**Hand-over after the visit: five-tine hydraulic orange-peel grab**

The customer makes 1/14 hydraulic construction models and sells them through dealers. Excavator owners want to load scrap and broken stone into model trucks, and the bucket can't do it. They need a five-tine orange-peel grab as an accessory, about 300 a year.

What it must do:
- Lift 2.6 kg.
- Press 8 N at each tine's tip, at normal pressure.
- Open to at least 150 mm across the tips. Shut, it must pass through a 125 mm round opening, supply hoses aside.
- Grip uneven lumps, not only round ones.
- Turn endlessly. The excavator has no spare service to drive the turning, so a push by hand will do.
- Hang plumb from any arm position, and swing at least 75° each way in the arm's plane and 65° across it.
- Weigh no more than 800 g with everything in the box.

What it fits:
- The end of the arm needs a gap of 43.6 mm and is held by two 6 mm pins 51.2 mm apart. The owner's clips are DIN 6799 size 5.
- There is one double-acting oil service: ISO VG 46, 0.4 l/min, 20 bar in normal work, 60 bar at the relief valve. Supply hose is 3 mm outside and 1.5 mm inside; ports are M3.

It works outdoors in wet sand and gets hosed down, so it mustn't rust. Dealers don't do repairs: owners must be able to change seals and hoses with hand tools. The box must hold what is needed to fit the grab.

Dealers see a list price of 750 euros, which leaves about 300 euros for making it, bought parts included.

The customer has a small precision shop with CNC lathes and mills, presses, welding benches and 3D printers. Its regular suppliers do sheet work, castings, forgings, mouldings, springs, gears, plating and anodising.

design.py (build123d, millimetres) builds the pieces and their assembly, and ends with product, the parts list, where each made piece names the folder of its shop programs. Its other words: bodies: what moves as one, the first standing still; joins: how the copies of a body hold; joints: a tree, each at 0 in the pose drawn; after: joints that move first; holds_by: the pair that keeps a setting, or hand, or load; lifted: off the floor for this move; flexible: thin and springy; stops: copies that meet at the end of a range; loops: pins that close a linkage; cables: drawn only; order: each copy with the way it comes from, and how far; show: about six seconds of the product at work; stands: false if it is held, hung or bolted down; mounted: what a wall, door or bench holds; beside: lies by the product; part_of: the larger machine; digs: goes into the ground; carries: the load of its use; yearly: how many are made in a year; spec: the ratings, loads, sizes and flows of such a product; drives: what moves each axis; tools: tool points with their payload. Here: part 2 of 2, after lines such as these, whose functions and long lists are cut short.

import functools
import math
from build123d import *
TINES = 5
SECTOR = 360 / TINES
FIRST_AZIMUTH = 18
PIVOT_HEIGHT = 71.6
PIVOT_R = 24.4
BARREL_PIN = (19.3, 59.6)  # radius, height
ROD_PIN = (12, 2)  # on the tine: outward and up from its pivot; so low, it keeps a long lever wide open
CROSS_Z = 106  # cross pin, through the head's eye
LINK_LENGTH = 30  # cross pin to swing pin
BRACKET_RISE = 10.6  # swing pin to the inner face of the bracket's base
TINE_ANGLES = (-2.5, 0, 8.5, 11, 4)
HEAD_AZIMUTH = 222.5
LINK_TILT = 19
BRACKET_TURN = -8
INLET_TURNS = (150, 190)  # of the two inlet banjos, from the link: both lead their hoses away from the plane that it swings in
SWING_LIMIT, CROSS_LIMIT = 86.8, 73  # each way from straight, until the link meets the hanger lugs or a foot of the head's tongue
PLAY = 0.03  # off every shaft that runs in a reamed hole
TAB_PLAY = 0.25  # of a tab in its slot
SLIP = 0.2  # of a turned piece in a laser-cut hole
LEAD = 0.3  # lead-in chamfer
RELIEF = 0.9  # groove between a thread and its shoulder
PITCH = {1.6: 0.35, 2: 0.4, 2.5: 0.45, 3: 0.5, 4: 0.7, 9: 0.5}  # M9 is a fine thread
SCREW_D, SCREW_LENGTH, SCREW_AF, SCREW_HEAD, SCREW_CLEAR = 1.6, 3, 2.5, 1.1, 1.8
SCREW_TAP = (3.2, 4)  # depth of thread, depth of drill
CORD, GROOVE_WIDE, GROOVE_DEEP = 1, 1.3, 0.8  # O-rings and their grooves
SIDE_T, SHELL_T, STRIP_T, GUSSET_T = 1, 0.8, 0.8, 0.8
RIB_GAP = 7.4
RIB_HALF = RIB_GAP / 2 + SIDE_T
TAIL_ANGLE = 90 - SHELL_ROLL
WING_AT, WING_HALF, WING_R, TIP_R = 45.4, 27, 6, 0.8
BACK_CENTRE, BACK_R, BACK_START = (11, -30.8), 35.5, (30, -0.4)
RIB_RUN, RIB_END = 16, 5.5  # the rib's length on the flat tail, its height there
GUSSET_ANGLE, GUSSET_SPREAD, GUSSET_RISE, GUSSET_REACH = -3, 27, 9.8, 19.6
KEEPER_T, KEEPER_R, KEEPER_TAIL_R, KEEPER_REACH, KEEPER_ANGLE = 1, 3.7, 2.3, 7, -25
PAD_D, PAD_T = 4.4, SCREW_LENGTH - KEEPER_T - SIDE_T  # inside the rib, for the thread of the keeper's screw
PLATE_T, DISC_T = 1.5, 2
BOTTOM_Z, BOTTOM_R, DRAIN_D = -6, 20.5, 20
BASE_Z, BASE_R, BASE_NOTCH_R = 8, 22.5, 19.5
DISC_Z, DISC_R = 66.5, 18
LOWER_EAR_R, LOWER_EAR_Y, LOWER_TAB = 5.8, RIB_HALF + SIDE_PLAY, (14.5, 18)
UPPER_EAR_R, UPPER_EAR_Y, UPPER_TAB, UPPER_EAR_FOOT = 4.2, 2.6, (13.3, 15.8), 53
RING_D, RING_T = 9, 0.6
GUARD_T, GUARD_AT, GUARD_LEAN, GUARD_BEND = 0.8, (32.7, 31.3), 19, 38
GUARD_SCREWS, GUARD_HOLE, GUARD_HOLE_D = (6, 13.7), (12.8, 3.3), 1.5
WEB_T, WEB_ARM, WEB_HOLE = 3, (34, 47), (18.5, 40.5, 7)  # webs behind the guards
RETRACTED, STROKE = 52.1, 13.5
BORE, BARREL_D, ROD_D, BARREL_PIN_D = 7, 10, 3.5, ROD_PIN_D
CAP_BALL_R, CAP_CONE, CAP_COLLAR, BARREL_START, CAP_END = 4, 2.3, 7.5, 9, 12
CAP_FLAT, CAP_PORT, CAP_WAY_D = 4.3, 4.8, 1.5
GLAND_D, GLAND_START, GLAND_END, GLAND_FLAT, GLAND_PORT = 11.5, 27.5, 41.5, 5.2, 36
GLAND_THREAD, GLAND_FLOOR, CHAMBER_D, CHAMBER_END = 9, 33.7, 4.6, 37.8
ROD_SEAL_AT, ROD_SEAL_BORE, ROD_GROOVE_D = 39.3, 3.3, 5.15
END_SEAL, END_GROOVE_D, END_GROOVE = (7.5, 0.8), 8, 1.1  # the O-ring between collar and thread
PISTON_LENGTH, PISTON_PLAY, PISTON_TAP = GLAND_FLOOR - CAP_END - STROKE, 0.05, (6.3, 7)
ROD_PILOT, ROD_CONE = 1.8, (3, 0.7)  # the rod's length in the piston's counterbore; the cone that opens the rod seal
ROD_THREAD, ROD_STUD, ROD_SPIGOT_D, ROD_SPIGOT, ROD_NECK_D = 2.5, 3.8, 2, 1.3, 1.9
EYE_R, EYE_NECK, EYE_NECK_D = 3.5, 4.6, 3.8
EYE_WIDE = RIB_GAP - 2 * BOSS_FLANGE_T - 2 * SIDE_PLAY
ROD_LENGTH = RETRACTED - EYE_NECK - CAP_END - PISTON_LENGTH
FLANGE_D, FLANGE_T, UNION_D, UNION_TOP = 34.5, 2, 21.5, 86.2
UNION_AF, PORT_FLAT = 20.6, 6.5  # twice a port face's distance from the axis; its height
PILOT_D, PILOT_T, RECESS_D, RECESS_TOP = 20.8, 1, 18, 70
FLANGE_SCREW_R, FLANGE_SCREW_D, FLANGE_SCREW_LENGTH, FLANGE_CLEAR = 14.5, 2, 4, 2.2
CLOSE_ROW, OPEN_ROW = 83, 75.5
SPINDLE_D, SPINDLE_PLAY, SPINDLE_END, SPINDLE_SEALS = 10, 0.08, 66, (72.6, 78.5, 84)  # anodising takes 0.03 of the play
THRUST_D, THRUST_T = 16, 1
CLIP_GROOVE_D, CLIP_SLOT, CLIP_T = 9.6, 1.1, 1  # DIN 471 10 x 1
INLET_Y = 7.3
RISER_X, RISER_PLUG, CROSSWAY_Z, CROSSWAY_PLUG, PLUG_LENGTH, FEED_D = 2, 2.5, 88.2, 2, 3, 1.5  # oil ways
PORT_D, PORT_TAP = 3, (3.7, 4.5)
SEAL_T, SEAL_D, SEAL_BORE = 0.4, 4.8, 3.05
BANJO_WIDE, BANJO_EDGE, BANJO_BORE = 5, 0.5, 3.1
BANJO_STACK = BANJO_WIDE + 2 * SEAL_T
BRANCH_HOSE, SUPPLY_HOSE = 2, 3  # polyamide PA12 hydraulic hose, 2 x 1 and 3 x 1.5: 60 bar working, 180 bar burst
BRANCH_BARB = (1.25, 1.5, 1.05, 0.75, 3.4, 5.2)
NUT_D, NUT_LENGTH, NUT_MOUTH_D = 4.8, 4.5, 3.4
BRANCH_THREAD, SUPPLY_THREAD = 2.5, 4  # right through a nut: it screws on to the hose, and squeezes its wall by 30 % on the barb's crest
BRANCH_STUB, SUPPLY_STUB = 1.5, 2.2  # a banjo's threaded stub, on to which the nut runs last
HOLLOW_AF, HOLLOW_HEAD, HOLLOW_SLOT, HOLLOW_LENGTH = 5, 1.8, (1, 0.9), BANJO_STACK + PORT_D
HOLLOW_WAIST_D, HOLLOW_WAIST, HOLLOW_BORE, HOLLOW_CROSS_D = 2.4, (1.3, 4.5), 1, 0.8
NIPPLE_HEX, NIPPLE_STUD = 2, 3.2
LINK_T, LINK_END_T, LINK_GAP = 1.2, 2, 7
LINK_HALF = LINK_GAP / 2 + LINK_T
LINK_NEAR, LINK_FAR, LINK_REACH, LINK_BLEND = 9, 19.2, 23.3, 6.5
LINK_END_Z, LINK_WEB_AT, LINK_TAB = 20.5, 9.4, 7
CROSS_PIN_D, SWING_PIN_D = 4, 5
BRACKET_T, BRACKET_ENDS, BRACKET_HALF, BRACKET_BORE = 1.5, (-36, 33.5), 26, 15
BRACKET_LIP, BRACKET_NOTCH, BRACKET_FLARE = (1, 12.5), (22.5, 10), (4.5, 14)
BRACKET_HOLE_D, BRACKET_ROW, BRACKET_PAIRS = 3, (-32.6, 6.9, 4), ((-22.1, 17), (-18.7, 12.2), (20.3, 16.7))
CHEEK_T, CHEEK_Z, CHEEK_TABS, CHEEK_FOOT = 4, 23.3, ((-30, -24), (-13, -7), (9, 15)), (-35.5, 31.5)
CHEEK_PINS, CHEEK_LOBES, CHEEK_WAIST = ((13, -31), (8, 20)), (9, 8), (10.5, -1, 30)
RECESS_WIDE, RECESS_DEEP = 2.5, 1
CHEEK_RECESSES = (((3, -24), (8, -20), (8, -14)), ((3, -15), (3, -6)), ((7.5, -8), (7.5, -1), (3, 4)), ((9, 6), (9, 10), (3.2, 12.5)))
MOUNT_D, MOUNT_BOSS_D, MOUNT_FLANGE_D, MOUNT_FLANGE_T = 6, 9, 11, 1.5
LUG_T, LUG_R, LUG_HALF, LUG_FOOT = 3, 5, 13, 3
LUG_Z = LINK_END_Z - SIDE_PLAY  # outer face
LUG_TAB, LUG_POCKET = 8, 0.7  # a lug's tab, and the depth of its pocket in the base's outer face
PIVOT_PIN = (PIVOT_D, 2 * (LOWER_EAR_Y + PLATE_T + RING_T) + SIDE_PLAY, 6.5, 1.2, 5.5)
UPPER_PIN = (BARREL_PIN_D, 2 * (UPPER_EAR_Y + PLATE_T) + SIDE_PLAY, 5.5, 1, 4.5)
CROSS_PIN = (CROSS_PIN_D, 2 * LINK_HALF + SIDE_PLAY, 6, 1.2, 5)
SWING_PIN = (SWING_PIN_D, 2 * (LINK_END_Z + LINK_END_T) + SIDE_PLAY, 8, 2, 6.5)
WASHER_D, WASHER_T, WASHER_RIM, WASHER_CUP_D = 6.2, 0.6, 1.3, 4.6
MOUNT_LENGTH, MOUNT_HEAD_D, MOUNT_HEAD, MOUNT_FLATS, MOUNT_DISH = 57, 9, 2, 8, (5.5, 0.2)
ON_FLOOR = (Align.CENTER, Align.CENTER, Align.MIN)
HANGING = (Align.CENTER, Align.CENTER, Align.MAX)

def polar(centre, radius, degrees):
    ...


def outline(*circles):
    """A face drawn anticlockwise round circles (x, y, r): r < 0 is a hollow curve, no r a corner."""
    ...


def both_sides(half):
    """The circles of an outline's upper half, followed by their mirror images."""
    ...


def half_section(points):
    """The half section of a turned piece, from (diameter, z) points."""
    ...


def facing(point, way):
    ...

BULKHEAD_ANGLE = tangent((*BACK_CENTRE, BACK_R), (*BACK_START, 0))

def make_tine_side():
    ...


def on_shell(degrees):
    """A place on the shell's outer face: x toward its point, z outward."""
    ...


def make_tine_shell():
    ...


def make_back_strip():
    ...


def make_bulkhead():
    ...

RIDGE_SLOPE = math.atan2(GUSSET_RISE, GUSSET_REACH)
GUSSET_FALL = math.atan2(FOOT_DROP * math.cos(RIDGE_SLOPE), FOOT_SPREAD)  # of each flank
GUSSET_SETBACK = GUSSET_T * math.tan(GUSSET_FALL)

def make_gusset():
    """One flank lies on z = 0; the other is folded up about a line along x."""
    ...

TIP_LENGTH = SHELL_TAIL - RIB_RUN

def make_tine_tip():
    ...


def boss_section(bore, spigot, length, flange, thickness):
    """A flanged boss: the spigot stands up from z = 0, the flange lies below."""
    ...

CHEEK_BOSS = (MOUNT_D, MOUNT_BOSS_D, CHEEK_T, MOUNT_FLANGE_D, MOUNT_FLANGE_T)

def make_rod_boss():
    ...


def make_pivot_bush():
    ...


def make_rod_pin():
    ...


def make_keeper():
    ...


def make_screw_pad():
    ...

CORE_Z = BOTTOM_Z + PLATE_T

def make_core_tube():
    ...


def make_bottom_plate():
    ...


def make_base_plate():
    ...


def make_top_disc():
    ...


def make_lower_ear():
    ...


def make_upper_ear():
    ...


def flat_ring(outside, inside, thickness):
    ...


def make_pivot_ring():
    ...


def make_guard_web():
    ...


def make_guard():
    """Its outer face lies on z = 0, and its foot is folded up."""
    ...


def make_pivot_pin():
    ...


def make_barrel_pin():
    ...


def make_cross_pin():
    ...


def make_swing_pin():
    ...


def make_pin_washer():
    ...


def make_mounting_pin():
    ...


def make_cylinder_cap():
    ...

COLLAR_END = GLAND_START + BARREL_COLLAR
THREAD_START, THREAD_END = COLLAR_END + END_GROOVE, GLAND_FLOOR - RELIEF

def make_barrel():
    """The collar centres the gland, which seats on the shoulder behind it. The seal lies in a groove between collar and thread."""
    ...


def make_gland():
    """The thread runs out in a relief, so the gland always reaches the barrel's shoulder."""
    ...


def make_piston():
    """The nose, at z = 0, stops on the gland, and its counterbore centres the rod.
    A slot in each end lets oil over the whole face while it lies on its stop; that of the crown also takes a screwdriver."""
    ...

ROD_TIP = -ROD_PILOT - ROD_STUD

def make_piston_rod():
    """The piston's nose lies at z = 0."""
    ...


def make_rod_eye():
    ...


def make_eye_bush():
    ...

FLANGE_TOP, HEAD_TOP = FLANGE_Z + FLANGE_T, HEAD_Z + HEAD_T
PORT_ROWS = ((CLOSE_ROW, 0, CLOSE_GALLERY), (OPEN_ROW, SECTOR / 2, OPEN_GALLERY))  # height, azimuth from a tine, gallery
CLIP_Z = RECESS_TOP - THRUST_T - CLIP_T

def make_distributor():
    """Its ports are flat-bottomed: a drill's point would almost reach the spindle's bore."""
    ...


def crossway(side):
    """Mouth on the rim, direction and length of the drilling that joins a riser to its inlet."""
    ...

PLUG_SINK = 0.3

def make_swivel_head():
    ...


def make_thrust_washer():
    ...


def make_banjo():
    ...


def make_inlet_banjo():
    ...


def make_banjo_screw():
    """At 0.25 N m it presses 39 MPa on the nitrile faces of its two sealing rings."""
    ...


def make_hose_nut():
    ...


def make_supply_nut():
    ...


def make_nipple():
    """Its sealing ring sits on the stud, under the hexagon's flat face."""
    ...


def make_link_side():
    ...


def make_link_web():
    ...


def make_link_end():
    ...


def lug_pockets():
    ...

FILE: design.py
def make_bracket_base():
    """Drawn as (y, z) of the bracket, with its outer face on z = 0."""
    (left, right), (lip, lip_half), (notch, notch_half), (flare, flare_half) = BRACKET_ENDS, BRACKET_LIP, BRACKET_NOTCH, BRACKET_FLARE
    with BuildPart() as base:
        with BuildSketch():
            add(outline(*both_sides([(notch + 1, notch_half - 1, -1), (right - flare, notch_half), (right, flare_half),
                                     (right, BRACKET_HALF - 2), (right - 2, BRACKET_HALF),
                                     (left, BRACKET_HALF), (left, lip_half + 2 * lip), (left - lip, lip_half)])))
            for start, end in CHEEK_TABS:
                with Locations(*(((start + end) / 2, side * (CHEEK_Z + CHEEK_T / 2)) for side in (1, -1))):
                    Rectangle(end - start + TAB_PLAY, CHEEK_T, mode=Mode.SUBTRACT)
        extrude(amount=BRACKET_T)
        extrude(lug_pockets(), LUG_POCKET, mode=Mode.SUBTRACT)
        Hole(BRACKET_BORE / 2)
        with Locations((BRACKET_ROW[0], 0)):
            with GridLocations(0, BRACKET_ROW[1], 1, BRACKET_ROW[2]):
                Hole(BRACKET_HOLE_D / 2)
        with Locations(*((y, side * z) for y, z in BRACKET_PAIRS for side in (1, -1))):
            Hole(BRACKET_HOLE_D / 2)
    return base.part


def cheek(outer_face):
    (first, second), (waist_x, waist_y, waist_r) = CHEEK_PINS, CHEEK_WAIST
    with BuildPart() as plate:
        with BuildSketch():
            add(outline((0, CHEEK_FOOT[0]), (*first, CHEEK_LOBES[0]), (waist_x + waist_r, waist_y, -waist_r), (*second, CHEEK_LOBES[1]),
                        (0, CHEEK_FOOT[1])))
            for start, end in CHEEK_TABS:
                with Locations((-BRACKET_T, start)):
                    Rectangle(BRACKET_T, end - start, align=Align.MIN)
        extrude(amount=CHEEK_T)
        with Locations(*CHEEK_PINS):
            Hole(MOUNT_BOSS_D / 2)
        with BuildSketch(Plane.XY.offset(outer_face)):
            for path in CHEEK_RECESSES:
                for a, b in zip(path, path[1:]):
                    SlotCenterPoint(((a[0] + b[0]) / 2, (a[1] + b[1]) / 2), b, RECESS_WIDE)
        extrude(amount=RECESS_DEEP, both=True, mode=Mode.SUBTRACT)
    return plate.part


def make_left_cheek():
    return cheek(CHEEK_T)


def make_right_cheek():
    return cheek(0)


def make_cheek_boss():
    with BuildPart() as boss:
        revolve(half_section(boss_section(*CHEEK_BOSS)), Axis.Z)
    return boss.part


def make_hanger_lug():
    """The swing pin is at the origin."""
    foot = BRACKET_RISE - BRACKET_T
    with BuildPart() as lug:
        with BuildSketch():
            add(outline(*both_sides([(foot, LUG_HALF), (foot - LUG_FOOT, LUG_HALF), (0, 0, LUG_R)])))
            with Locations((foot, 0)):
                Rectangle(LUG_POCKET - SLIP, LUG_TAB, align=(Align.MIN, Align.CENTER))
        extrude(amount=LUG_T)
        Hole(SWING_PIN_D / 2)
    return lug.part


# ---- Bought parts
def make_hex_screw():
    with BuildPart() as screw:
        Cylinder(SCREW_D / 2, SCREW_LENGTH, align=HANGING)
        chamfer(screw.edges().sort_by(Axis.Z)[0], 0.2)
        with BuildSketch():
            RegularPolygon(SCREW_AF / 2, 6, major_radius=False)
        extrude(amount=SCREW_HEAD)
    return screw.part


def socket_screw(d, length, head_d, head, key):
    with BuildPart() as screw:
        Cylinder(d / 2, length, align=HANGING)
        chamfer(screw.edges().sort_by(Axis.Z)[0], 0.25)
        if head:
            Cylinder(head_d / 2, head, align=ON_FLOOR)
        with BuildSketch(Plane.XY.offset(head)):
            RegularPolygon(key / 2, 6, major_radius=False)
        extrude(amount=-1.1, mode=Mode.SUBTRACT)
    return screw.part


def make_flange_screw():
    return socket_screw(FLANGE_SCREW_D, FLANGE_SCREW_LENGTH, 3.8, 2, 1.5)


def make_riser_plug():
    return socket_screw(RISER_PLUG, PLUG_LENGTH, 0, 0, 1.3)


def make_crossway_plug():
    return socket_screw(CROSSWAY_PLUG, PLUG_LENGTH, 0, 0, 0.9)


def o_ring(bore, cord=CORD):
    with BuildPart() as ring:
        Torus((bore + cord) / 2, cord / 2)
    return ring.part


def make_sealing_ring():
    return flat_ring(SEAL_D, SEAL_BORE, SEAL_T)


def make_circlip():
    inner, lug, back, hole, wide, gap = CLIP_GROOVE_D / 2, 3.3, 1.8, 1.5, 3, 2.4
    across = (gap + wide) / 2
    down = math.sqrt((inner + lug - hole) ** 2 - across ** 2)
    with BuildPart() as clip:
        with BuildSketch():
            with Locations((0, 0.2 * back)):
                Circle(inner + 0.8 * back)
            with Locations((-across, -0.6 * inner), (across, -0.6 * inner)):
                Rectangle(wide, inner + lug, align=(Align.CENTER, Align.MAX))
            Circle(inner + lug, mode=Mode.INTERSECT)
            Circle(inner, mode=Mode.SUBTRACT)
            Rectangle(gap, inner + 2 * lug, align=(Align.CENTER, Align.MAX), mode=Mode.SUBTRACT)
            with Locations((-across, -down), (across, -down)):
                Circle(hole / 2, mode=Mode.SUBTRACT)
        extrude(amount=CLIP_T)
    return clip.part


# ---- Linkage
def rod_pin_at(angle):
    return polar((PIVOT_R, 0), math.hypot(*ROD_PIN), math.degrees(math.atan2(ROD_PIN[1], ROD_PIN[0])) + angle)


def pin_distance(angle):
    return math.dist(BARREL_PIN, rod_pin_at(angle))


def barrel_lean(angle):
    r, z = rod_pin_at(angle)
    return math.degrees(math.atan2(r - BARREL_PIN[0], BARREL_PIN[1] - z))


def tine_angle(distance):
    crank, frame = math.hypot(*ROD_PIN), math.dist(BARREL_PIN, (PIVOT_R, 0))
    between = math.acos((crank ** 2 + frame ** 2 - distance ** 2) / (2 * crank * frame))
    return math.degrees(math.atan2(BARREL_PIN[1], BARREL_PIN[0] - PIVOT_R) - between - math.atan2(ROD_PIN[1], ROD_PIN[0]))


TINE_OPEN, TINE_SHUT = tine_angle(RETRACTED), tine_angle(RETRACTED + STROKE)


# ---- Places
def upright(y):
    """A flat piece in the plane of a tine: its z = 0 lies at y, and its thickness runs toward -y."""
    return Pos(0, y, 0) * Rot(90, 0, 0)


def across(y, side):
    """On a pin's axis at side * y, z pointing outward."""
    return Pos(0, side * y, 0) * Rot(-90 * side, 0, 0)


SIDES = (1, -1)
TOWER = Pos(0, 0, PIVOT_HEIGHT)
FRAME = TOWER * Rot(0, 0, FIRST_AZIMUTH)
SECTORS = [FRAME * Rot(0, 0, k * SECTOR) for k in range(TINES)]
BAYS = [s * Rot(0, 0, SECTOR / 2) for s in SECTORS]  # between two tines
PIVOTS = [s * Pos(PIVOT_R, 0, 0) for s in SECTORS]
HANGERS = [s * Pos(BARREL_PIN[0], 0, BARREL_PIN[1]) for s in SECTORS]
TINE_PLACES = [p * Rot(0, -a, 0) for p, a in zip(PIVOTS, TINE_ANGLES)]
CRANKS = [t * Pos(ROD_PIN[0], 0, ROD_PIN[1]) for t in TINE_PLACES]
KEEPERS = [c * Rot(0, -KEEPER_ANGLE, 0) * across(RIB_HALF, 1) for c in CRANKS]
TIPS = [t * on_shell(TAIL_ANGLE) * Pos(RIB_RUN, 0, 0) for t in TINE_PLACES]
BARRELS = [h * Rot(0, -barrel_lean(a), 0) * Rot(180, 0, 0) for h, a in zip(HANGERS, TINE_ANGLES)]
EXTENSIONS = [pin_distance(a) - RETRACTED for a in TINE_ANGLES]
RODS = [b * Pos(0, 0, CAP_END + PISTON_LENGTH + e) for b, e in zip(BARRELS, EXTENSIONS)]
GUARDS = [b * Pos(GUARD_AT[0], 0, GUARD_AT[1]) * Rot(0, -90 - GUARD_LEAN, 0) for b in BAYS]
HEAD = TOWER * Rot(0, 0, HEAD_AZIMUTH)
LINK = HEAD * Pos(0, 0, CROSS_Z) * Rot(0, -LINK_TILT, 0)
SWING = LINK * Pos(LINK_LENGTH, 0, 0) * Rot(0, 0, BRACKET_TURN)
BRACKET = SWING * Pos(BRACKET_RISE, 0, 0)


def gusset_place(side):
    ridge = on_shell(GUSSET_ANGLE) * Rot(0, 0, 90 * side) * Pos(RIB_HALF, 0, GUSSET_RISE) * Rot(0, math.degrees(RIDGE_SLOPE), 0)
    return ridge * Rot(180 + math.degrees(GUSSET_FALL), 0, 0) * Pos(0, GUSSET_SETBACK, -GUSSET_T)


# Ports: z out of the face, x the way that the hose leaves
CAP_PORTS = [b * Pos(CAP_FLAT, 0, CAP_PORT) * Rot(0, 90, 0) for b in BARRELS]
GLAND_PORTS = [b * Pos(GLAND_FLAT, 0, GLAND_PORT) * Rot(0, 90, 0) for b in BARRELS]
CLOSE_PORTS = [s * Pos(0, 0, CLOSE_ROW) * Plane.YZ.offset(UNION_AF / 2).location for s in SECTORS]
OPEN_PORTS = [b * Pos(0, 0, OPEN_ROW) * Plane.YZ.offset(UNION_AF / 2).location for b in BAYS]
BRANCH_PORTS = CAP_PORTS + GLAND_PORTS + CLOSE_PORTS + OPEN_PORTS
INLET_PORTS = [HEAD * Pos(0, side * INLET_Y, HEAD_TOP) * Rot(0, 0, turn) for side, turn in zip(SIDES, INLET_TURNS)]
PORTS = BRANCH_PORTS + INLET_PORTS
ON_PORT = Pos(0, 0, BANJO_STACK / 2) * Rot(0, 90, 0)
NUT_ON_PORT = ON_PORT * Pos(0, 0, BANJO_WIDE / 2)

# Pins, by the underside of their heads, and the washers at their far ends
PIVOT_PINS = [p * across(LOWER_EAR_Y + PLATE_T + RING_T, -1) * Rot(0, 0, 60) for p in PIVOTS]
UPPER_PINS = [h * across(UPPER_EAR_Y + PLATE_T, -1) for h in HANGERS]
CROSS_PIN_PLACE = LINK * across(LINK_HALF, 1) * Rot(0, 0, 60)
SWING_PIN_PLACE = LINK * Pos(LINK_LENGTH, 0, LINK_END_Z + LINK_END_T)
PINS = [*((p, PIVOT_PIN) for p in PIVOT_PINS), *((p, UPPER_PIN) for p in UPPER_PINS),
        (CROSS_PIN_PLACE, CROSS_PIN), (SWING_PIN_PLACE, SWING_PIN)]
WASHERS = [place * Pos(0, 0, -sizes[1]) * Rot(180, 0, 0) for place, sizes in PINS]
GUARD_SCREW_PLACES = [g * Pos(run, 0, 0) * Rot(180, 0, 0) for g in GUARDS for run in GUARD_SCREWS]
CROSSWAY_PLUGS = [HEAD * facing(mouth + way * PLUG_SINK, -way) for mouth, way, _ in map(crossway, SIDES)]

KIT_PINS = ((-52.8, -164.5, 81, 55), (-36.3, -109.5, 261.5, 0))
KIT_NUTS = ((-21.5, -133.3), (-20.9, -142.4))
KIT_NIPPLES = ((-9, -132, 279), (-1.5, -132.5, 271))
KIT_RINGS = ((-14.4, -158.2), (-7, -157.9), (-10.5, -161.9), (-14.7, -164.8))
PIN_DIP = math.degrees(math.asin((MOUNT_HEAD_D - MOUNT_D + PLAY) / 2 / (MOUNT_LENGTH - LEAD)))

if __name__ == "__main__":
    tine_side, tine_shell, back_strip = make_tine_side(), make_tine_shell(), make_back_strip()
    bulkhead, gusset, tine_tip, screw_pad = make_bulkhead(), make_gusset(), make_tine_tip(), make_screw_pad()
    rod_boss, pivot_bush, eye_bush, rod_pin, keeper = make_rod_boss(), make_pivot_bush(), make_eye_bush(), make_rod_pin(), make_keeper()
    lower_ear, upper_ear, pivot_ring, guard_web, guard = make_lower_ear(), make_upper_ear(), make_pivot_ring(), make_guard_web(), make_guard()
    pivot_pin, barrel_pin, pin_washer = make_pivot_pin(), make_barrel_pin(), make_pin_washer()
    hex_screw, flange_screw, riser_plug, crossway_plug = make_hex_screw(), make_flange_screw(), make_riser_plug(), make_crossway_plug()
    cap, barrel, gland = make_cylinder_cap(), make_barrel(), make_gland()
    piston, rod, rod_eye = make_piston(), make_piston_rod(), make_rod_eye()
    piston_seal, rod_seal, barrel_seal, spindle_seal = o_ring(5), o_ring(ROD_SEAL_BORE), o_ring(*END_SEAL), o_ring(8)
    branch_banjo, inlet_banjo, banjo_screw, sealing_ring = make_banjo(), make_inlet_banjo(), make_banjo_screw(), make_sealing_ring()
    branch_nut, supply_nut, nipple = make_hose_nut(), make_supply_nut(), make_nipple()
    link_side, link_web, link_end = make_link_side(), make_link_web(), make_link_end()
    cheek_boss, hanger_lug, mounting_pin = make_cheek_boss(), make_hanger_lug(), make_mounting_pin()
    assembly = Compound(children=[
        BRACKET * Plane.YZ.offset(-BRACKET_T).location * make_bracket_base(),  # Bracket base-1
        BRACKET * Pos(0, 0, CHEEK_Z) * make_left_cheek(),  # Left cheek-1
        BRACKET * Pos(0, 0, -CHEEK_Z - CHEEK_T) * make_right_cheek(),  # Right cheek-1
        *[BRACKET * Pos(*pin) * facing((0, 0, side * CHEEK_Z), (0, 0, side)) * cheek_boss for side in SIDES for pin in CHEEK_PINS],  # Cheek boss
        *[SWING * Pos(0, 0, z) * hanger_lug for z in (LUG_Z - LUG_T, -LUG_Z)],  # Hanger lug
        *[LINK * upright(y) * link_side for y in (LINK_HALF, -LINK_GAP / 2)],  # Link side
        *[LINK * Plane.YZ.offset(x).location * link_web for x in (LINK_WEB_AT, LINK_FAR - LINK_T)],  # Link web
        *[LINK * Pos(0, 0, z) * link_end for z in (LINK_END_Z, -LINK_END_Z - LINK_END_T)],  # Link end
        SWING_PIN_PLACE * make_swing_pin(),  # Swing pin-1
        CROSS_PIN_PLACE * make_cross_pin(),  # Cross pin-1
        HEAD * make_swivel_head(),  # Swivel head-1
        *[HEAD * Pos(0, 0, z) * spindle_seal for z in SPINDLE_SEALS],  # Spindle seal
        *[HEAD * facing((side * RISER_X, 0, SPINDLE_END + PLUG_SINK), (0, 0, -1)) * riser_plug for side in SIDES],  # Riser plug
        *[place * crossway_plug for place in CROSSWAY_PLUGS],  # Crossway plug
        HEAD * Pos(0, 0, CLIP_Z) * make_circlip(),  # Circlip-1
        FRAME * Pos(0, 0, RECESS_TOP - THRUST_T) * make_thrust_washer(),  # Thrust washer-1
        FRAME * make_distributor(),  # Distributor-1
        *[s * Pos(FLANGE_SCREW_R, 0, FLANGE_TOP) * flange_screw for s in SECTORS],  # Flange screw
        FRAME * Pos(0, 0, CORE_Z) * make_core_tube(),  # Core tube-1
        FRAME * Pos(0, 0, DISC_Z) * make_top_disc(),  # Top disc-1
        FRAME * Pos(0, 0, BASE_Z) * make_base_plate(),  # Base plate-1
        FRAME * Pos(0, 0, BOTTOM_Z) * make_bottom_plate(),  # Bottom plate-1
        *[s * upright(y) * lower_ear for s in SECTORS for y in (LOWER_EAR_Y + PLATE_T, -LOWER_EAR_Y)],  # Lower ear
        *[s * upright(y) * upper_ear for s in SECTORS for y in (UPPER_EAR_Y + PLATE_T, -UPPER_EAR_Y)],  # Upper ear
        *[p * across(LOWER_EAR_Y + PLATE_T, side) * pivot_ring for p in PIVOTS for side in SIDES],  # Pivot ring
        *[b * upright(WEB_T / 2) * guard_web for b in BAYS],  # Guard web
        *[g * guard for g in GUARDS],  # Guard
        *[t * upright(y) * tine_side for t in TINE_PLACES for y in (RIB_HALF, -RIB_GAP / 2)],  # Tine side
        *[t * tine_shell for t in TINE_PLACES],  # Tine shell
        *[t * back_strip for t in TINE_PLACES],  # Back strip
        *[t * Pos(BACK_START[0], 0, BACK_START[1]) * Rot(0, 180 - BULKHEAD_ANGLE, 0) * bulkhead for t in TINE_PLACES],  # Bulkhead
        *[t * gusset_place(side) * gusset for t in TINE_PLACES for side in SIDES],  # Gusset
        *[place * tine_tip for place in TIPS],  # Tine tip
        *[c * across(RIB_GAP / 2, side) * rod_boss for c in CRANKS for side in SIDES],  # Rod boss
        *[t * upright(RIB_HALF) * pivot_bush for t in TINE_PLACES],  # Pivot bush
        *[c * upright(RIB_HALF + KEEPER_T) * rod_pin for c in CRANKS],  # Rod pin
        *[place * keeper for place in KEEPERS],  # Keeper
        *[place * Pos(KEEPER_REACH, 0, -SIDE_T - PAD_T) * screw_pad for place in KEEPERS],  # Screw pad
        *[place * pivot_pin for place in PIVOT_PINS],  # Pivot pin
        *[place * barrel_pin for place in UPPER_PINS],  # Barrel pin
        *[place * pin_washer for place in WASHERS],  # Pin washer
        *[place * Pos(0, 0, WASHER_T) * hex_screw for place in WASHERS],  # Pin screw
        *[place * Pos(KEEPER_REACH, 0, KEEPER_T) * hex_screw for place in KEEPERS],  # Keeper screw
        *[place * hex_screw for place in GUARD_SCREW_PLACES],  # Guard screw
        *[b * cap for b in BARRELS],  # Cylinder cap
        *[b * barrel for b in BARRELS],  # Barrel
        *[b * gland for b in BARRELS],  # Gland
        *[b * Pos(0, 0, COLLAR_END + END_GROOVE / 2) * barrel_seal for b in BARRELS],  # Barrel seal
        *[b * Pos(0, 0, ROD_SEAL_AT) * rod_seal for b in BARRELS],  # Rod seal
        *[r * piston for r in RODS],  # Piston
        *[r * Pos(0, 0, -PISTON_LENGTH / 2) * piston_seal for r in RODS],  # Piston seal
        *[r * rod for r in RODS],  # Piston rod
        *[r * Pos(0, 0, ROD_LENGTH + EYE_NECK) * rod_eye for r in RODS],  # Rod eye
        *[place * upright(EYE_WIDE / 2) * eye_bush for place in CRANKS + HANGERS],  # Eye bush
        *[p * ON_PORT * branch_banjo for p in BRANCH_PORTS],  # Banjo
        *[p * ON_PORT * inlet_banjo for p in INLET_PORTS],  # Inlet banjo
        *[p * Pos(0, 0, BANJO_STACK) * Rot(0, 0, 50 * k) * banjo_screw for k, p in enumerate(PORTS)],  # Banjo screw
        *[p * Pos(0, 0, z) * sealing_ring for p in PORTS for z in (0, SEAL_T + BANJO_WIDE)],  # Sealing ring
        *[p * NUT_ON_PORT * branch_nut for p in BRANCH_PORTS],  # Hose nut
        *[p * NUT_ON_PORT * supply_nut for p in INLET_PORTS],  # Supply nut
        *[Pos(x, y, 0) * supply_nut for x, y in KIT_NUTS],  # Supply nut
        *[Pos(x, y, MOUNT_HEAD_D / 2) * Rot(0, 0, heading) * Rot(0, PIN_DIP - 90, roll) * mounting_pin for x, y, heading, roll in KIT_PINS],  # Mounting pin
        *[Pos(x, y, HOLLOW_AF / 2) * Rot(0, 0, heading) * Plane.YZ.location * nipple for x, y, heading in KIT_NIPPLES],  # Nipple
        *[Pos(x, y, 0) * sealing_ring for x, y in KIT_RINGS],  # Nipple seal
    ])


# ---- Product
def at(place, x=0, y=0, z=0):
    return [round(v, 4) for v in (place * Pos(x, y, z)).position]


def way(place, x=0, y=0, z=0):
    return [round(v, 6) for v in ((place * Pos(x, y, z)).position - place.position).normalized()]


def copies(piece, first, count=1):
    return [f"{piece}-{n}" for n in range(first, first + count)]


def pair(piece, n):
    """The two copies that belong to tine or port n: first that on +y, or a port's lower ring."""
    return copies(piece, 2 * n - 1, 2)


def put(names, direction=None, travel=0):
    names = [names] if isinstance(names, str) else names
    return {"put": names, "from": direction, "travel": travel} if direction else {"put": names}


def made(folder, material="stainless steel 304", finish="#747671 bead-blasted stainless steel", **more):
    # The matt, bead-blasted look comes from tumbling before the welding and passivating after it
    return {"folder": folder, "material": material, "finish": finish, **more}


def thread(male, d, start, end):
    start, end = ([0, 0, p] if isinstance(p, (int, float)) else list(p) for p in (start, end))
    return {"male": male, "d": d, "pitch": PITCH[d], "from": start, "to": end}


def nitrile(size):
    return {"bought": f"ORING {size}", "material": "rubber NBR", "finish": "black rubber"}


def fitting(name, material, finish, grams, *threads):
    return {"bought": f"model hydraulic {name}", "material": material, "finish": finish, "grams": grams, "threads": list(threads)}


def pin_piece(folder, sizes):
    return made(folder, FREE_CUTTING, BRIGHT, threads=[thread(False, SCREW_D, -sizes[1], SCREW_TAP[0] - sizes[1])])


def fittings(n, banjo_name, nut_name):
    return [banjo_name, nut_name, f"Banjo screw-{n}", *pair("Sealing ring", n)]


def branch_fittings(n):
    return fittings(n, f"Banjo-{n}", f"Hose nut-{n}")


def fit_port(n, banjo_name, nut_name):
    """Rings and banjo go on to the screw first, where the lower ring's lip holds them all."""
    port = PORTS[n - 1]
    tip, (below, above) = way(port, z=-1), pair("Sealing ring", n)
    return [{"group": f"port {n}", "steps": [put(f"Banjo screw-{n}"), put(above, tip, 10), put(banjo_name, tip, 10), put(below, tip, 5),
                                             put(nut_name, way(port, x=1), 8)]},
            put(f"@port {n}", way(port, z=1), 5)]


def fit_pin(name, n):
    place, sizes = PINS[n - 1]
    return [put(name, way(place, z=1), sizes[1] + 1),
            {"group": f"pin screw {n}", "steps": [put(f"Pin screw-{n}"), put(f"Pin washer-{n}", way(place, z=1), 4)]},
            put(f"@pin screw {n}", way(place, z=-1), 4)]


def weld_ear(n):
    outward = way(SECTORS[(n - 1) // 2], y=SIDES[(n - 1) % 2])
    return [{"group": f"ear {n}", "steps": [put(f"Lower ear-{n}"), put(f"Pivot ring-{n}", outward, 3)]}, put(f"@ear {n}", DOWN, 18)]


def weld_tine(n):
    t = TINE_PLACES[n - 1]
    (near, far), bosses, gussets = pair("Tine side", n), pair("Rod boss", n), pair("Gusset", n)
    return {"group": f"tine {n}", "steps": [
        {"group": f"near side {n}", "steps": [put(near), put([bosses[0], f"Screw pad-{n}"], way(t, y=-1), 5)]},
        put(far), put(bosses[1], way(t, y=1), 5), put(f"Bulkhead-{n}", way(t, y=1), 12), put(f"@near side {n}", way(t, y=1), 12),
        put(f"Back strip-{n}", way(t, x=1), 30), put(f"Tine shell-{n}", way(t, -1, 0, -0.08), 45),
        *(put(name, way(t, 1, side, 0), 25) for name, side in zip(gussets, SIDES)),
        put(f"Tine tip-{n}", way(TIPS[n - 1], z=1), 10), put(f"Pivot bush-{n}", way(t, y=1), 11)]}


def build_cylinder(n):
    out, back, aside = way(BARRELS[n - 1], z=1), way(BARRELS[n - 1], z=-1), way(BARRELS[n - 1], y=1)
    return {"group": f"cylinder {n}", "steps": [
        {"group": f"rod {n}", "steps": [
            put(f"Piston rod-{n}"), put(f"Rod eye-{n}", out, 5), put(f"Eye bush-{n}", aside, 6),
            {"group": f"gland {n}", "steps": [put(f"Gland-{n}"), put(f"Rod seal-{n}", out, 5)]},
            put(f"@gland {n}", back, 30),
            {"group": f"piston {n}", "steps": [put(f"Piston-{n}"), put(f"Piston seal-{n}", back, 6)]}, put(f"@piston {n}", back, 8)]},
        put(f"Barrel-{n}"), put(f"Cylinder cap-{n}", back, 6), put(f"Eye bush-{TINES + n}", aside, 6), put(f"Barrel seal-{n}", out, 6),
        put(f"@rod {n}", out, 25)]}


def hang_tine(n):
    s = SECTORS[n - 1]
    return [weld_tine(n), put(f"@tine {n}", way(s, x=1), 30), *fit_pin(f"Pivot pin-{n}", n)]


def hang_cylinder(n):
    s = SECTORS[n - 1]
    return [build_cylinder(n), put(f"@cylinder {n}", way(s, 1, 0, 0.3), 40), *fit_pin(f"Barrel pin-{n}", TINES + n),
            {"group": f"flag pin {n}", "steps": [put(f"Rod pin-{n}"), put(f"Keeper-{n}", way(s, y=1), 3)]},
            put(f"@flag pin {n}", way(s, y=1), 12),
            put(f"Keeper screw-{n}", way(s, y=1), 4)]


def hose_end(body, port, leaving):
    return [body, at(port * NUT_ON_PORT, z=NUT_LENGTH), way(port, x=1 if leaving else -1)]


def oil_way(inlet, outlet):
    mouths = [at(port * NUT_ON_PORT, z=NUT_LENGTH / 2) for port in (inlet, outlet)]
    return {"of": "hydraulic oil", "bar": PUMP_BAR, "in": mouths[0], "out": mouths[1], "bore": BRANCH_BARB[3]}

def hose(d, *through):
    return {"d": d, "finish": "black plastic", "through": list(through)}


FREE_CUTTING, BRIGHT, BLACK = "stainless steel 303", "stainless steel", "#131418 anodised"
NUMBERS = range(1, TINES + 1)
UP, DOWN = [0, 0, 1], [0, 0, -1]
WORKING_BAR, PUMP_BAR, PAYLOAD = 20, 60, 2.6
RATED_PUSH, PEAK_PUSH = (round(math.pi * BORE ** 2 / 4 * bar / 10) for bar in (WORKING_BAR, PUMP_BAR))
STRAIGHT = LINK_TILT - 90  # the cross swing that brings link and tower into line
HEX_SCREW = {"bought": "model hexagon screw M1.6 x 3, 2.5 across flats, A2", "material": "stainless steel 304", "finish": BRIGHT,
             "grams": 0.1,
             "threads": [thread(True, SCREW_D, 0, -SCREW_LENGTH)]}
SEALING_RING = fitting("sealing washer M3, 3 x 4.8 x 0.4, stainless core faced with nitrile, captive, 100 bar", "stainless steel 304",
                       "black rubber", 0.03)
KIT = [*copies("Mounting pin", 1, 2), *copies("Supply nut", 3, 2), *copies("Nipple", 1, 2), *copies("Nipple seal", 1, 4)]

product = {
    "name": "Hydraulic orange-peel grab, five tines, for a 1/14 model excavator",
    "yearly": 300,
    "pieces": {
        "Bracket base": made("bracket_base"), "Left cheek": made("left_cheek"), "Right cheek": made("right_cheek"),
        "Cheek boss": made("cheek_boss"), "Hanger lug": made("hanger_lug"),
        "Link side": made("link_side"), "Link web": made("link_web"), "Link end": made("link_end"),
        "Swing pin": pin_piece("swing_pin", SWING_PIN), "Cross pin": pin_piece("cross_pin", CROSS_PIN),
        "Pivot pin": pin_piece("pivot_pin", PIVOT_PIN), "Barrel pin": pin_piece("barrel_pin", UPPER_PIN),
        "Pin washer": made("pin_washer", FREE_CUTTING, BRIGHT),
        "Swivel head": made("swivel_head", "aluminium 7075-T6", BLACK, threads=[
            thread(False, PORT_D, (0, side * INLET_Y, HEAD_TOP), (0, side * INLET_Y, HEAD_TOP - PORT_TAP[0])) for side in SIDES]),
        "Distributor": made("distributor", "aluminium 6061-T6", BLACK, threads=[
            thread(False, PORT_D, *((*polar((0, 0), UNION_AF / 2 - depth, azimuth + k * SECTOR), z) for depth in (0, PORT_TAP[0])))
            for z, azimuth, _ in PORT_ROWS for k in range(TINES)]),
        "Thrust washer": made("thrust_washer", "phosphor bronze", "bronze"),  # its recess is packed with grease
        "Core tube": made("core_tube"), "Top disc": made("top_disc"), "Base plate": made("base_plate"),
        "Bottom plate": made("bottom_plate"),
        "Lower ear": made("lower_ear"), "Upper ear": made("upper_ear"), "Pivot ring": made("pivot_ring"),
        "Guard web": made("guard_web"), "Guard": made("guard", finish="#9a9b95 bead-blasted stainless steel"),
        "Tine side": made("tine_side"), "Tine shell": made("tine_shell"), "Back strip": made("back_strip"), "Bulkhead": made("bulkhead"),
        "Gusset": made("gusset"), "Tine tip": made("tine_tip"), "Rod boss": made("rod_boss"), "Screw pad": made("screw_pad"),
        "Pivot bush": made("pivot_bush", "brass C360", "brass"), "Eye bush": made("eye_bush", "brass C360", "brass"),
        "Rod pin": made("rod_pin", finish=BRIGHT), "Keeper": made("keeper", finish=BRIGHT),
        "Cylinder cap": made("cylinder_cap", finish="#55575a stainless steel",
                             threads=[thread(False, PORT_D, (CAP_FLAT, 0, CAP_PORT), (CAP_FLAT - PORT_TAP[0], 0, CAP_PORT))]),
        "Barrel": made("barrel", finish=BRIGHT, threads=[thread(True, GLAND_THREAD, THREAD_START, THREAD_END)]),
        "Gland": made("gland", "aluminium 7075-T6", BLACK, threads=[
            thread(False, GLAND_THREAD, THREAD_START, THREAD_END),
            thread(False, PORT_D, (GLAND_FLAT, 0, GLAND_PORT), (CHAMBER_D / 2, 0, GLAND_PORT))]),
        "Piston": made("piston", "brass C360", "brass", threads=[thread(False, ROD_THREAD, -ROD_PILOT, -PISTON_TAP[0])]),
        "Piston rod": made("piston_rod", finish=BRIGHT, threads=[thread(True, ROD_THREAD, -ROD_PILOT - RELIEF, ROD_TIP)]),
        "Rod eye": made("rod_eye", finish=BRIGHT),
        "Mounting pin": made("mounting_pin", FREE_CUTTING, BRIGHT),
        "Banjo": fitting("banjo M3 for 2 x 1 hose, 60 bar", FREE_CUTTING, BRIGHT, 0.74,
                         thread(True, BRANCH_THREAD, BANJO_WIDE / 2, BANJO_WIDE / 2 + BRANCH_STUB)),
        "Inlet banjo": fitting("banjo M3 for 3 x 1.5 hose, 60 bar", FREE_CUTTING, BRIGHT, 0.94,
                               thread(True, SUPPLY_THREAD, BANJO_WIDE / 2, BANJO_WIDE / 2 + SUPPLY_STUB)),
        "Hose nut": fitting("locking sleeve for 2 x 1 hose, knurled", "brass C360", "brass", 0.47,
                            thread(False, BRANCH_THREAD, 0, NUT_LENGTH)),
        "Supply nut": fitting("locking sleeve for 3 x 1.5 hose, knurled", "brass C360", "brass", 0.18,
                              thread(False, SUPPLY_THREAD, 0, NUT_LENGTH)),
        "Banjo screw": fitting("hollow screw M3 x 8.8, 5 across flats, slotted, 60 bar", FREE_CUTTING, BRIGHT, 0.65,
                               thread(True, PORT_D, -HOLLOW_WAIST[1], -HOLLOW_LENGTH)),
        "Nipple": fitting("straight nipple M3 for 3 x 1.5 hose, 60 bar", FREE_CUTTING, BRIGHT, 0.6, thread(True, PORT_D, 0, -NIPPLE_STUD)),
        "Pin screw": HEX_SCREW, "Keeper screw": HEX_SCREW, "Guard screw": HEX_SCREW,
        "Flange screw": {"bought": "ISO4762 M2x4", "material": "stainless steel 304", "finish": BRIGHT},
        "Riser plug": {"bought": "ISO4026 M2.5x3", "material": "stainless steel 304", "finish": BRIGHT},  # with thread sealant
        "Crossway plug": {"bought": "ISO4026 M2x3", "material": "stainless steel 304", "finish": BRIGHT},  # with thread sealant
        "Circlip": {"bought": "stainless shaft circlip DIN 471 10 x 1, groove 9.6 x 1.1", "material": "stainless steel 1.4122",
                    "finish": BRIGHT, "grams": 0.427, "flexible": True},
        "Sealing ring": SEALING_RING, "Nipple seal": SEALING_RING,
        "Spindle seal": nitrile("8x1"), "Piston seal": nitrile("5x1"), "Rod seal": nitrile("3.3x1"), "Barrel seal": nitrile("7.5x0.8"),
    },
    "bodies": {
        "bracket": ["Bracket base-1", "Left cheek-1", "Right cheek-1", *copies("Cheek boss", 1, 4), *pair("Hanger lug", 1)],
        "link": [*pair("Link side", 1), *pair("Link web", 1), *pair("Link end", 1), "Swing pin-1", "Cross pin-1",
                 *copies("Pin washer", 11, 2), *copies("Pin screw", 11, 2)],
        "head": ["Swivel head-1", "Circlip-1", *copies("Spindle seal", 1, 3), *pair("Riser plug", 1), *pair("Crossway plug", 1),
                 *(c for n in (1, 2) for c in fittings(20 + n, f"Inlet banjo-{n}", f"Supply nut-{n}"))],
        "tower": ["Core tube-1", "Top disc-1", "Base plate-1", "Bottom plate-1", "Distributor-1", "Thrust washer-1",
                  *(c for piece in ("Lower ear", "Upper ear", "Pivot ring", "Guard screw", "Pin washer", "Pin screw")
                    for c in copies(piece, 1, 2 * TINES)),
                  *(c for piece in ("Guard web", "Guard", "Flange screw", "Pivot pin", "Barrel pin") for c in copies(piece, 1, TINES)),
                  *(c for n in range(11, 21) for c in branch_fittings(n))],
        **{f"tine {n}": [*(c for piece in ("Tine side", "Gusset", "Rod boss") for c in pair(piece, n)),
                         *(f"{piece}-{n}" for piece in ("Tine shell", "Back strip", "Bulkhead", "Tine tip", "Pivot bush", "Rod pin",
                                                        "Screw pad", "Keeper", "Keeper screw"))] for n in NUMBERS},
        **{f"barrel {n}": [*(f"{piece}-{n}" for piece in ("Barrel", "Cylinder cap", "Gland", "Barrel seal", "Rod seal")),
                           f"Eye bush-{TINES + n}", *branch_fittings(n), *branch_fittings(TINES + n)] for n in NUMBERS},
        **{f"rod {n}": [f"{piece}-{n}" for piece in ("Piston rod", "Rod eye", "Eye bush", "Piston", "Piston seal")] for n in NUMBERS},
    },
    # All welds are laser welds with filler wire, made in jigs. A barrel is screwed into a master nut while its cap is welded on, and a gland
    # on to a master arbor of the same timing while it is milled: so any gland, seated on any barrel, has its port in line with the cap's.
    # Pistons, glands, flange screws and all M1.6 screws go in with medium thread lock.
    "joins": [
        *([c, "Bracket base-1", "weld"] for c in ("Left cheek-1", "Right cheek-1", *pair("Hanger lug", 1))),
        *([boss, plate, "weld"] for n, plate in ((1, "Left cheek-1"), (2, "Right cheek-1")) for boss in pair("Cheek boss", n)),
        *([c, side, "weld"] for side in pair("Link side", 1) for c in (*pair("Link web", 1), *pair("Link end", 1))),
        *([c, "Core tube-1", "weld"] for c in ("Top disc-1", "Base plate-1", "Bottom plate-1", *copies("Guard web", 1, TINES))),
        *([web, plate, "weld"] for web in copies("Guard web", 1, TINES) for plate in ("Top disc-1", "Base plate-1")),
        *([ear, plate, "weld"] for ear in copies("Lower ear", 1, 2 * TINES) for plate in ("Base plate-1", "Bottom plate-1")),
        *([ear, c, "weld"] for ear in copies("Upper ear", 1, 2 * TINES) for c in ("Top disc-1", "Core tube-1")),
        *([f"Pivot ring-{n}", f"Lower ear-{n}", "weld"] for n in range(1, 2 * TINES + 1)),
        *([side, f"{piece}-{n}", "weld"] for n in NUMBERS
          for side in pair("Tine side", n) for piece in ("Tine shell", "Back strip", "Bulkhead", "Tine tip")),
        *([f"Screw pad-{n}", pair("Tine side", n)[0], "weld"] for n in NUMBERS),
        *([f"{piece}-{n}", f"Tine side-{n}", "weld"] for n in range(1, 2 * TINES + 1) for piece in ("Gusset", "Rod boss")),
        *([c, f"Tine shell-{n}", "weld"] for n in NUMBERS for c in (*pair("Gusset", n), f"Tine tip-{n}")),
        *([f"Pivot bush-{n}", side, "press"] for n in NUMBERS for side in pair("Tine side", n)),
        *([f"Eye bush-{first + n}", f"{piece}-{n}", "press"]
          for n in NUMBERS for first, piece in ((0, "Rod eye"), (TINES, "Cylinder cap"))),
        *([f"{a}-{n}", f"{b}-{n}", "weld"] for n in NUMBERS
          for a, b in (("Keeper", "Rod pin"), ("Cylinder cap", "Barrel"), ("Rod eye", "Piston rod"))),
    ],
    "joints": [  # the two swings hang free, and the weight of grab and load brings them plumb; the swivel is turned by hand
        {"name": "link swing", "type": "hinge", "on": "bracket", "moves": "link", "at": at(SWING), "axis": way(SWING, z=1),
         "range": [BRACKET_TURN - SWING_LIMIT, BRACKET_TURN + SWING_LIMIT], "after": {"cross swing": STRAIGHT}, "holds_by": "load",
         "lifted": True},
        {"name": "cross swing", "type": "hinge", "on": "link", "moves": "head", "at": at(LINK), "axis": way(LINK, y=-1),
         "range": [STRAIGHT - CROSS_LIMIT, STRAIGHT + CROSS_LIMIT], "holds_by": "load", "lifted": True},
        {"name": "swivel", "type": "hinge", "on": "head", "moves": "tower", "at": at(TOWER, z=UNION_TOP), "axis": UP},
        *({"name": f"tine {n}", "type": "hinge", "on": "tower", "moves": f"tine {n}", "at": at(p), "axis": way(p, y=-1),
           "range": [round(TINE_SHUT - a, 2), round(TINE_OPEN - a, 2)]} for n, p, a in zip(NUMBERS, PIVOTS, TINE_ANGLES)),
        *({"name": f"barrel {n}", "type": "hinge", "on": "tower", "moves": f"barrel {n}", "at": at(h), "axis": way(h, y=-1)}
          for n, h in zip(NUMBERS, HANGERS)),
        *({"name": f"cylinder {n}", "type": "slide", "on": f"barrel {n}", "moves": f"rod {n}", "at": at(b, z=GLAND_END),
           "axis": way(b, z=1), "range": [round(-e, 3), round(STROKE - e, 3)]} for n, b, e in zip(NUMBERS, BARRELS, EXTENSIONS)),
    ],
    "loops": [{"between": [f"rod {n}", f"tine {n}"], "at": at(c), "axis": way(c, y=-1)} for n, c in zip(NUMBERS, CRANKS)],
    "stops": [
        *({"joint": "cross swing", "at": STRAIGHT + side * CROSS_LIMIT, "between": ["Link web-1", "Swivel head-1"]} for side in SIDES),
        *({"joint": "link swing", "at": BRACKET_TURN + side * SWING_LIMIT, "between": [name, "Hanger lug-1"]}
          for side, name in zip(SIDES, ("Link side-2", "Link side-1"))),
        *({"joint": f"cylinder {n}", "at": round(end - e, 3), "between": [f"Piston-{n}", f"{piece}-{n}"]}
          for n, e in zip(NUMBERS, EXTENSIONS) for end, piece in ((0, "Cylinder cap"), (STROKE, "Gland")))],
    # The ratings are the push that closes a tine; the pull that opens it is three quarters of them
    "drives": [{"joint": f"cylinder {n}", "by": [f"Barrel-{n}", f"Piston-{n}"], "rated": RATED_PUSH, "peak": PEAK_PUSH, "speed": 15,
                "brake": False} for n in NUMBERS],
    "tools": [{"on": f"Tine tip-{n}", "at": at(tip, TIP_LENGTH - TIP_R), "payload_kg": PAYLOAD / TINES} for n, tip in zip(NUMBERS, TIPS)],
    # Supply: oil from the excavator's valve, 20 bar working, 60 bar at most, 0.4 l/min.
    # There are no electrics; centring the valve stops and holds the grab.
    # Close: supply hose 1, inlet 1, riser 1, upper gallery, five short hoses, the five caps.
    # Open: supply hose 2, inlet 2, riser 2, lower gallery, five long hoses, the five glands.
    "cables": [
        *(hose(BRANCH_HOSE, hose_end("tower", CLOSE_PORTS[n - 2], True),
               ["tower", at(SECTORS[n - 1], 20.5, -4.5, 79.5), way(SECTORS[n - 1], 0.6, 0.45, -0.65)],
               hose_end(f"barrel {n}", CAP_PORTS[n - 1], False)) for n in NUMBERS),
        *(hose(BRANCH_HOSE, hose_end("tower", OPEN_PORTS[n - 2], True),
               ["tower", at(SECTORS[n - 1], 30, 9, 62), way(SECTORS[n - 1], 0.4, -0.1, -1)],
               hose_end(f"barrel {n}", GLAND_PORTS[n - 1], False)) for n in NUMBERS),
        hose(SUPPLY_HOSE, hose_end("head", INLET_PORTS[0], True), ["head", at(TOWER, 56, 2, 86), way(TOWER, 1, 0.05, -0.15)]),
        hose(SUPPLY_HOSE, hose_end("head", INLET_PORTS[1], True), ["head", at(HEAD, -40, -11, 89.5), way(HEAD, -1, 0, -0.15)],
             ["head", at(HEAD, -104, -11, 78.5), way(HEAD, -1, 0, -0.2)]),
    ],
    # Each hose is warmed and pushed on to its barb, and its nut is screwed along it up to the banjo; the steps list no hose
    "order": [
        {"group": "bracket", "steps": [
            *({"group": plate, "steps": [put(plate), put(pair("Cheek boss", n), way(BRACKET, z=-side), 6)]}
              for n, plate, side in ((1, "Left cheek-1", 1), (2, "Right cheek-1", -1))),
            put("Bracket base-1"), put("@Left cheek-1", way(BRACKET, x=1), 10), put("@Right cheek-1", way(BRACKET, x=1), 10),
            put(pair("Hanger lug", 1), way(BRACKET, x=-1), 10)]},
        {"group": "link", "steps": [put("Link side-2"), put(pair("Link web", 1), way(LINK, y=1), 10),
                                    put("Link side-1", way(LINK, y=1), 10), put(pair("Link end", 1), way(LINK, x=1), 15)]},
        {"group": "union", "steps": [
            {"group": "head", "steps": [put("Swivel head-1"), put(pair("Riser plug", 1), DOWN, 5),
                                        *(put(f"Crossway plug-{n}", way(place, z=1), 5) for n, place in zip((1, 2), CROSSWAY_PLUGS)),
                                        *(put(f"Spindle seal-{n}", DOWN, 20) for n in (3, 2, 1))]},
            put("Distributor-1"), put("@head", UP, 22), put("Thrust washer-1", DOWN, 6), put("Circlip-1", DOWN, 5)]},
        put("Core tube-1"), *(put(f"Guard web-{n}", way(b, x=1), 10) for n, b in zip(NUMBERS, BAYS)), put("Base plate-1", DOWN, 16),
        *(step for n in range(1, 2 * TINES + 1) for step in weld_ear(n)),
        put("Bottom plate-1", DOWN, 10),
        {"group": "crown", "steps": [put("Top disc-1"), put(copies("Upper ear", 1, 2 * TINES), DOWN, 4)]},
        put("@crown", UP, 16), put("@union", UP, 10),
        *({"put": [f"Flange screw-{n}"], "path": [[0, 0, 6], [20 * v for v in way(s, x=1)]]} for n, s in zip(NUMBERS, SECTORS)),
        *(step for n in NUMBERS for step in hang_tine(n)),
        *(step for n in NUMBERS for step in hang_cylinder(n)),
        *(step for n, g in zip(NUMBERS, GUARDS) for step in (put(f"Guard-{n}", way(g, z=-1), 15),
                                                             put(pair("Guard screw", n), way(g, z=-1), 5))),
        *(step for n in range(1, 21) for step in fit_port(n, f"Banjo-{n}", f"Hose nut-{n}")),
        *(step for n in (1, 2) for step in fit_port(20 + n, f"Inlet banjo-{n}", f"Supply nut-{n}")),
        put("@link", way(LINK, x=1), 20), *fit_pin("Cross pin-1", 11),
        put("@bracket", way(LINK, x=1), 20), *fit_pin("Swing pin-1", 12),
        *(put(c, UP, 10) for c in KIT),
    ],
    "show": [
        {"move": {f"cylinder {n}": round(-e, 3) for n, e in zip(NUMBERS, EXTENSIONS)}, "seconds": 1},
        {"move": {"swivel": SECTOR}, "seconds": 1},
        {"move": {f"cylinder {n}": round(STROKE - e, 3) for n, e in zip(NUMBERS, EXTENSIONS)}, "seconds": 1.5},
        {"move": {"cross swing": -25, "link swing": 25}, "seconds": 1.2},
        {"move": {"cross swing": 0, "link swing": 0, "swivel": 0}, "seconds": 1.2},
        {"move": {f"cylinder {n}": 0 for n in NUMBERS}, "seconds": 0.8},
    ],
    "carries": [{"on": copies("Tine shell", 1, TINES), "newtons": round(9.81 * PAYLOAD)}],
    "stands": False, "mounted": ["Left cheek-1", "Right cheek-1"], "part_of": "1/14 hydraulic model excavator", "beside": KIT,
    "digs": [*copies("Tine tip", 1, TINES), *copies("Tine shell", 1, TINES)],
    "spec": {
        "grams": 778,  # from the volumes: 750 g for the grab with its hoses and oil, and 28 g for its loose kit
        "flows": [oil_way(INLET_PORTS[0], CLOSE_PORTS[0]), oil_way(INLET_PORTS[1], OPEN_PORTS[0])],
        "loads": [*({"in": name, "bar": PUMP_BAR} for name in ("Barrel-1", "Gland-1", "Distributor-1", "Swivel head-1")),
                  {"joint": "cross swing", "newton_metres": 3.8}],  # on its stops: the payload, 150 mm from the cross pin
        "work": [{"drive": "cylinder 1", "by": "fluid", "out": "tine 1", "travel": round(TINE_OPEN - TINE_SHUT),
                  "newtons": 575, "rated": RATED_PUSH}],  # N mm: 8 N at the tip; before seal friction it gives 10.7 N wide open and 13 N at most
    },
}
